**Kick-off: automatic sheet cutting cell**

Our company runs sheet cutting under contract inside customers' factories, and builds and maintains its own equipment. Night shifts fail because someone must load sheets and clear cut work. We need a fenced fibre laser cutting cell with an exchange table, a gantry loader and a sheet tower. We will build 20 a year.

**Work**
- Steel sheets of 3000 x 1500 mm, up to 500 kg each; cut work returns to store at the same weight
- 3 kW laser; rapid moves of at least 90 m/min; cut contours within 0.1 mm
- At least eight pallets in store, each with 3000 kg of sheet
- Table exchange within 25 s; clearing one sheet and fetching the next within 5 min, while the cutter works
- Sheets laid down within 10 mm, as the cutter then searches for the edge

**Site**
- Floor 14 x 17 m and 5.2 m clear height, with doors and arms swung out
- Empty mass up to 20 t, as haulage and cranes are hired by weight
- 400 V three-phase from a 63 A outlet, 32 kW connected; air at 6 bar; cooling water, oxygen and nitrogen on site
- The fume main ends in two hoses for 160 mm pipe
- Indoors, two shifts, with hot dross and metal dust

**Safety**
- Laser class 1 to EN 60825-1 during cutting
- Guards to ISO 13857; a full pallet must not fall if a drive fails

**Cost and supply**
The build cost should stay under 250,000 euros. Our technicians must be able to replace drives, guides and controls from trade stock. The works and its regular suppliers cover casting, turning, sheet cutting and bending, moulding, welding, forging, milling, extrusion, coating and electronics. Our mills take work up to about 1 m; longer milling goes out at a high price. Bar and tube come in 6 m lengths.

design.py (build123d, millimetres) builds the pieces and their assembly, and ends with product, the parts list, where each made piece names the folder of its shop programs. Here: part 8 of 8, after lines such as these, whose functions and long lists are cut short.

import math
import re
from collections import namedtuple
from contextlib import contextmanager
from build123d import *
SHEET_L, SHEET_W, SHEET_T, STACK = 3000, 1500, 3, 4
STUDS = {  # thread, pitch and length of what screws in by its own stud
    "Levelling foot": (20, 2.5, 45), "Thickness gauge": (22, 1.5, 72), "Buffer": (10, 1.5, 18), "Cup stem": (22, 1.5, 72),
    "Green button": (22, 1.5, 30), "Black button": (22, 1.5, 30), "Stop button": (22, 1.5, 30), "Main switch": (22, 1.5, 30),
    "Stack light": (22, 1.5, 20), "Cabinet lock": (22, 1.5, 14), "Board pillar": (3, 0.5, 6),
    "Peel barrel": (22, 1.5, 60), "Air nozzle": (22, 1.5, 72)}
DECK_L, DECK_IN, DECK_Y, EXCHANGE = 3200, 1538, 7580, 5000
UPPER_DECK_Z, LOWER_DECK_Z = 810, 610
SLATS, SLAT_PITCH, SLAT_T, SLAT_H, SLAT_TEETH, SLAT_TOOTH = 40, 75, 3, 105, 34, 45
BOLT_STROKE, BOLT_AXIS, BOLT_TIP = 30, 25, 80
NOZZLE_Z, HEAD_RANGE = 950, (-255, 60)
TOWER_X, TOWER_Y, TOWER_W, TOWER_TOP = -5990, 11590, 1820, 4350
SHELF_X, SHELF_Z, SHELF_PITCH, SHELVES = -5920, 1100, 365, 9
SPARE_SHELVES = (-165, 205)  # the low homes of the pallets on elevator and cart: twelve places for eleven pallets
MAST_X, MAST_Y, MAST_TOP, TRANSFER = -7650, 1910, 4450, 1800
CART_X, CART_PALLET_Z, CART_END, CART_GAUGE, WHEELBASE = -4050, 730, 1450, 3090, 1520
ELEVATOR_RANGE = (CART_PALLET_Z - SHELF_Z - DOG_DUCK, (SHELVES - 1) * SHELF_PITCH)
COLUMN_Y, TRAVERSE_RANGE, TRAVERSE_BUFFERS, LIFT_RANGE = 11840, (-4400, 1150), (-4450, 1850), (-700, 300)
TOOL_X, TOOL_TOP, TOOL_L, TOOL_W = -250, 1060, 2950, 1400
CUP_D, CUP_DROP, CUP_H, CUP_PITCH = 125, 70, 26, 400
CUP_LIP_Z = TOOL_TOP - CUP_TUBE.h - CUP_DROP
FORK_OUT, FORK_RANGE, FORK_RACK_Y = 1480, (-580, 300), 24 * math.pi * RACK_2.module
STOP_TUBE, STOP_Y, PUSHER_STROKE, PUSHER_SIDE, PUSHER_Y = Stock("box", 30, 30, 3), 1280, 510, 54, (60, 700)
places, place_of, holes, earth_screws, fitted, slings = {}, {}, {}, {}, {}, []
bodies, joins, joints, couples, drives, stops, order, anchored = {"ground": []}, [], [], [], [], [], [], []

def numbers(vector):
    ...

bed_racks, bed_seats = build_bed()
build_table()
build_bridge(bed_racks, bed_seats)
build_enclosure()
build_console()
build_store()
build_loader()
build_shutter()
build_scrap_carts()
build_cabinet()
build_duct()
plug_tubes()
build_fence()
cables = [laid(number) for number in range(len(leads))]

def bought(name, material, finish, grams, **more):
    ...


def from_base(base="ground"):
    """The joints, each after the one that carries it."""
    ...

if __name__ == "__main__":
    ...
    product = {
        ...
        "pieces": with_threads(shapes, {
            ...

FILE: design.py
            "Board pillar": bought("hexagon standoff M3 x 10, male and female", "brass", "brass", 2),
            "Nut M6": {"bought": "ISO4032 M6"},
            "Nut M8": {"bought": "ISO4032 M8"},
            "Nut M16": {"bought": "ISO4032 M16"},
            "Roller nut": {"bought": "ISO4035 M20x1.5"},
            "Button screw M4x10": {"bought": "ISO7380 M4x10"},
            "Button screw M5x8": {"bought": "ISO7380 M5x8"},
            "Button screw M6x12": {"bought": "ISO7380 M6x12"},
            "Button screw M8x12": {"bought": "ISO7380 M8x12"},
            "Cap screw M3x6": {"bought": "ISO4762 M3x6"},
            "Cap screw M5x16": {"bought": "ISO4762 M5x16"},
            "Cap screw M5x20": {"bought": "ISO4762 M5x20"},
            "Cap screw M5x50": {"bought": "ISO4762 M5x50"},
            "Cap screw M6x30": {"bought": "ISO4762 M6x30"},
            "Cap screw M8x25": {"bought": "ISO4762 M8x25"},
            "Cap screw M8x35": {"bought": "ISO4762 M8x35"},
            "Cap screw M10x30": {"bought": "ISO4762 M10x30"},
            "Cap screw M12x35": {"bought": "ISO4762 M12x35"},
            "Cap screw M16x35": {"bought": "ISO4762 M16x35"},
            "Cap screw M16x50": {"bought": "ISO4762 M16x50"},
            "Cap screw M20x140": {"bought": "ISO4762 M20x140"},
            "Hex screw M8x80": {"bought": "ISO4017 M8x80"},
            "Hex screw M16x100": {"bought": "ISO4017 M16x100"},
            "Cross pin 6x32": {"bought": "ISO2338 6x32"},
            "Cross pin 12x60": {"bought": "ISO2338 12x60"},
            "Cross pin 20x100": {"bought": "ISO2338 20x100"},
            "Set screw M6x6": {"bought": "ISO4026 M6x6"},
            "Set screw M8x8": {"bought": "ISO4026 M8x8"},
            "Set screw M10x10": {"bought": "ISO4026 M10x10"},
        }),
        "bodies": bodies,
        "joins": joins,
        "joints": from_base(),
        "couples": couples,
        "stops": stops,
        "slings": slings,
        "drives": drives,
        "tools": [{"on": "Tool hub plate-1", "at": [TOOL_X, COLUMN_Y, CUP_LIP_Z], "payload_kg": 500},
                  {"on": "Cutting head-1", "at": numbers(place_of["Cutting head-1"].position), "payload_kg": 0},
                  {"on": "Lift cross tube-1", "at": [SHELF_X - TRANSFER, TOWER_Y, SHELF_Z], "payload_kg": 3000}],
        "cables": cables,
        "order": order,
        "show": [
            {"move": {"lift": 200, "swivel": 90, "elevator": SPARE_SHELVES[0], "upper deck bolt": BOLT_STROKE, "bridge": -1200, "head carriage": 600,
                      "head height": UPPER_DECK_Z + SLAT_H + SHEET_T + 1 - NOZZLE_Z}, "seconds": 1.2},
            {"move": {"traverse": DECK_Y - TOOL_X - COLUMN_Y, "extractor": TRANSFER, "bridge": 1200, "head carriage": -600}, "seconds": 1.4},
            {"move": {"forks": FORK_RANGE[1], "head carriage": 600}, "seconds": 0.4},
            {"move": {"lift": LOWER_DECK_Z + SLAT_H + SHEET_T + 1 - CUP_LIP_Z, "extractor": 0, "cart": -CART_X, "bridge": 0, "head carriage": 0}, "seconds": 1.2},
            {"move": {"lift": 200, "head height": HEAD_RANGE[1], "upper deck bolt": 0, "shutter": PUSHER_STROKE, "elevator": ELEVATOR_RANGE[1] / 3}, "seconds": 0.7},
            {"move": {"traverse": 0, "forks": 0, "exchange": EXCHANGE, "elevator": ELEVATOR_RANGE[1]}, "seconds": 1.6},
            {"move": {"shutter": 0, "lower deck bolt": BOLT_STROKE, "head height": LOWER_DECK_Z + SLAT_H + SHEET_T + 1 - NOZZLE_Z}, "seconds": 0.5}],
        "stands": False,
        "mounted": anchored,  # feet and rails are anchored; enclosure and cabinet only stand on their braked castors
        "spec": {"grams": 18000000,
                 "volts": 400, "watts": 32000,
                 "flows": [{"of": "air", "bar": 0.8, "bore": 4, "in": numbers((places["Cup"][0] * Pos(0, 0, CUP_DROP - CUP_H)).position),
                            "out": numbers((places["Cup"][0] * Pos(0, 0, 2 - STUDS["Cup stem"][2])).position)}]},
    }
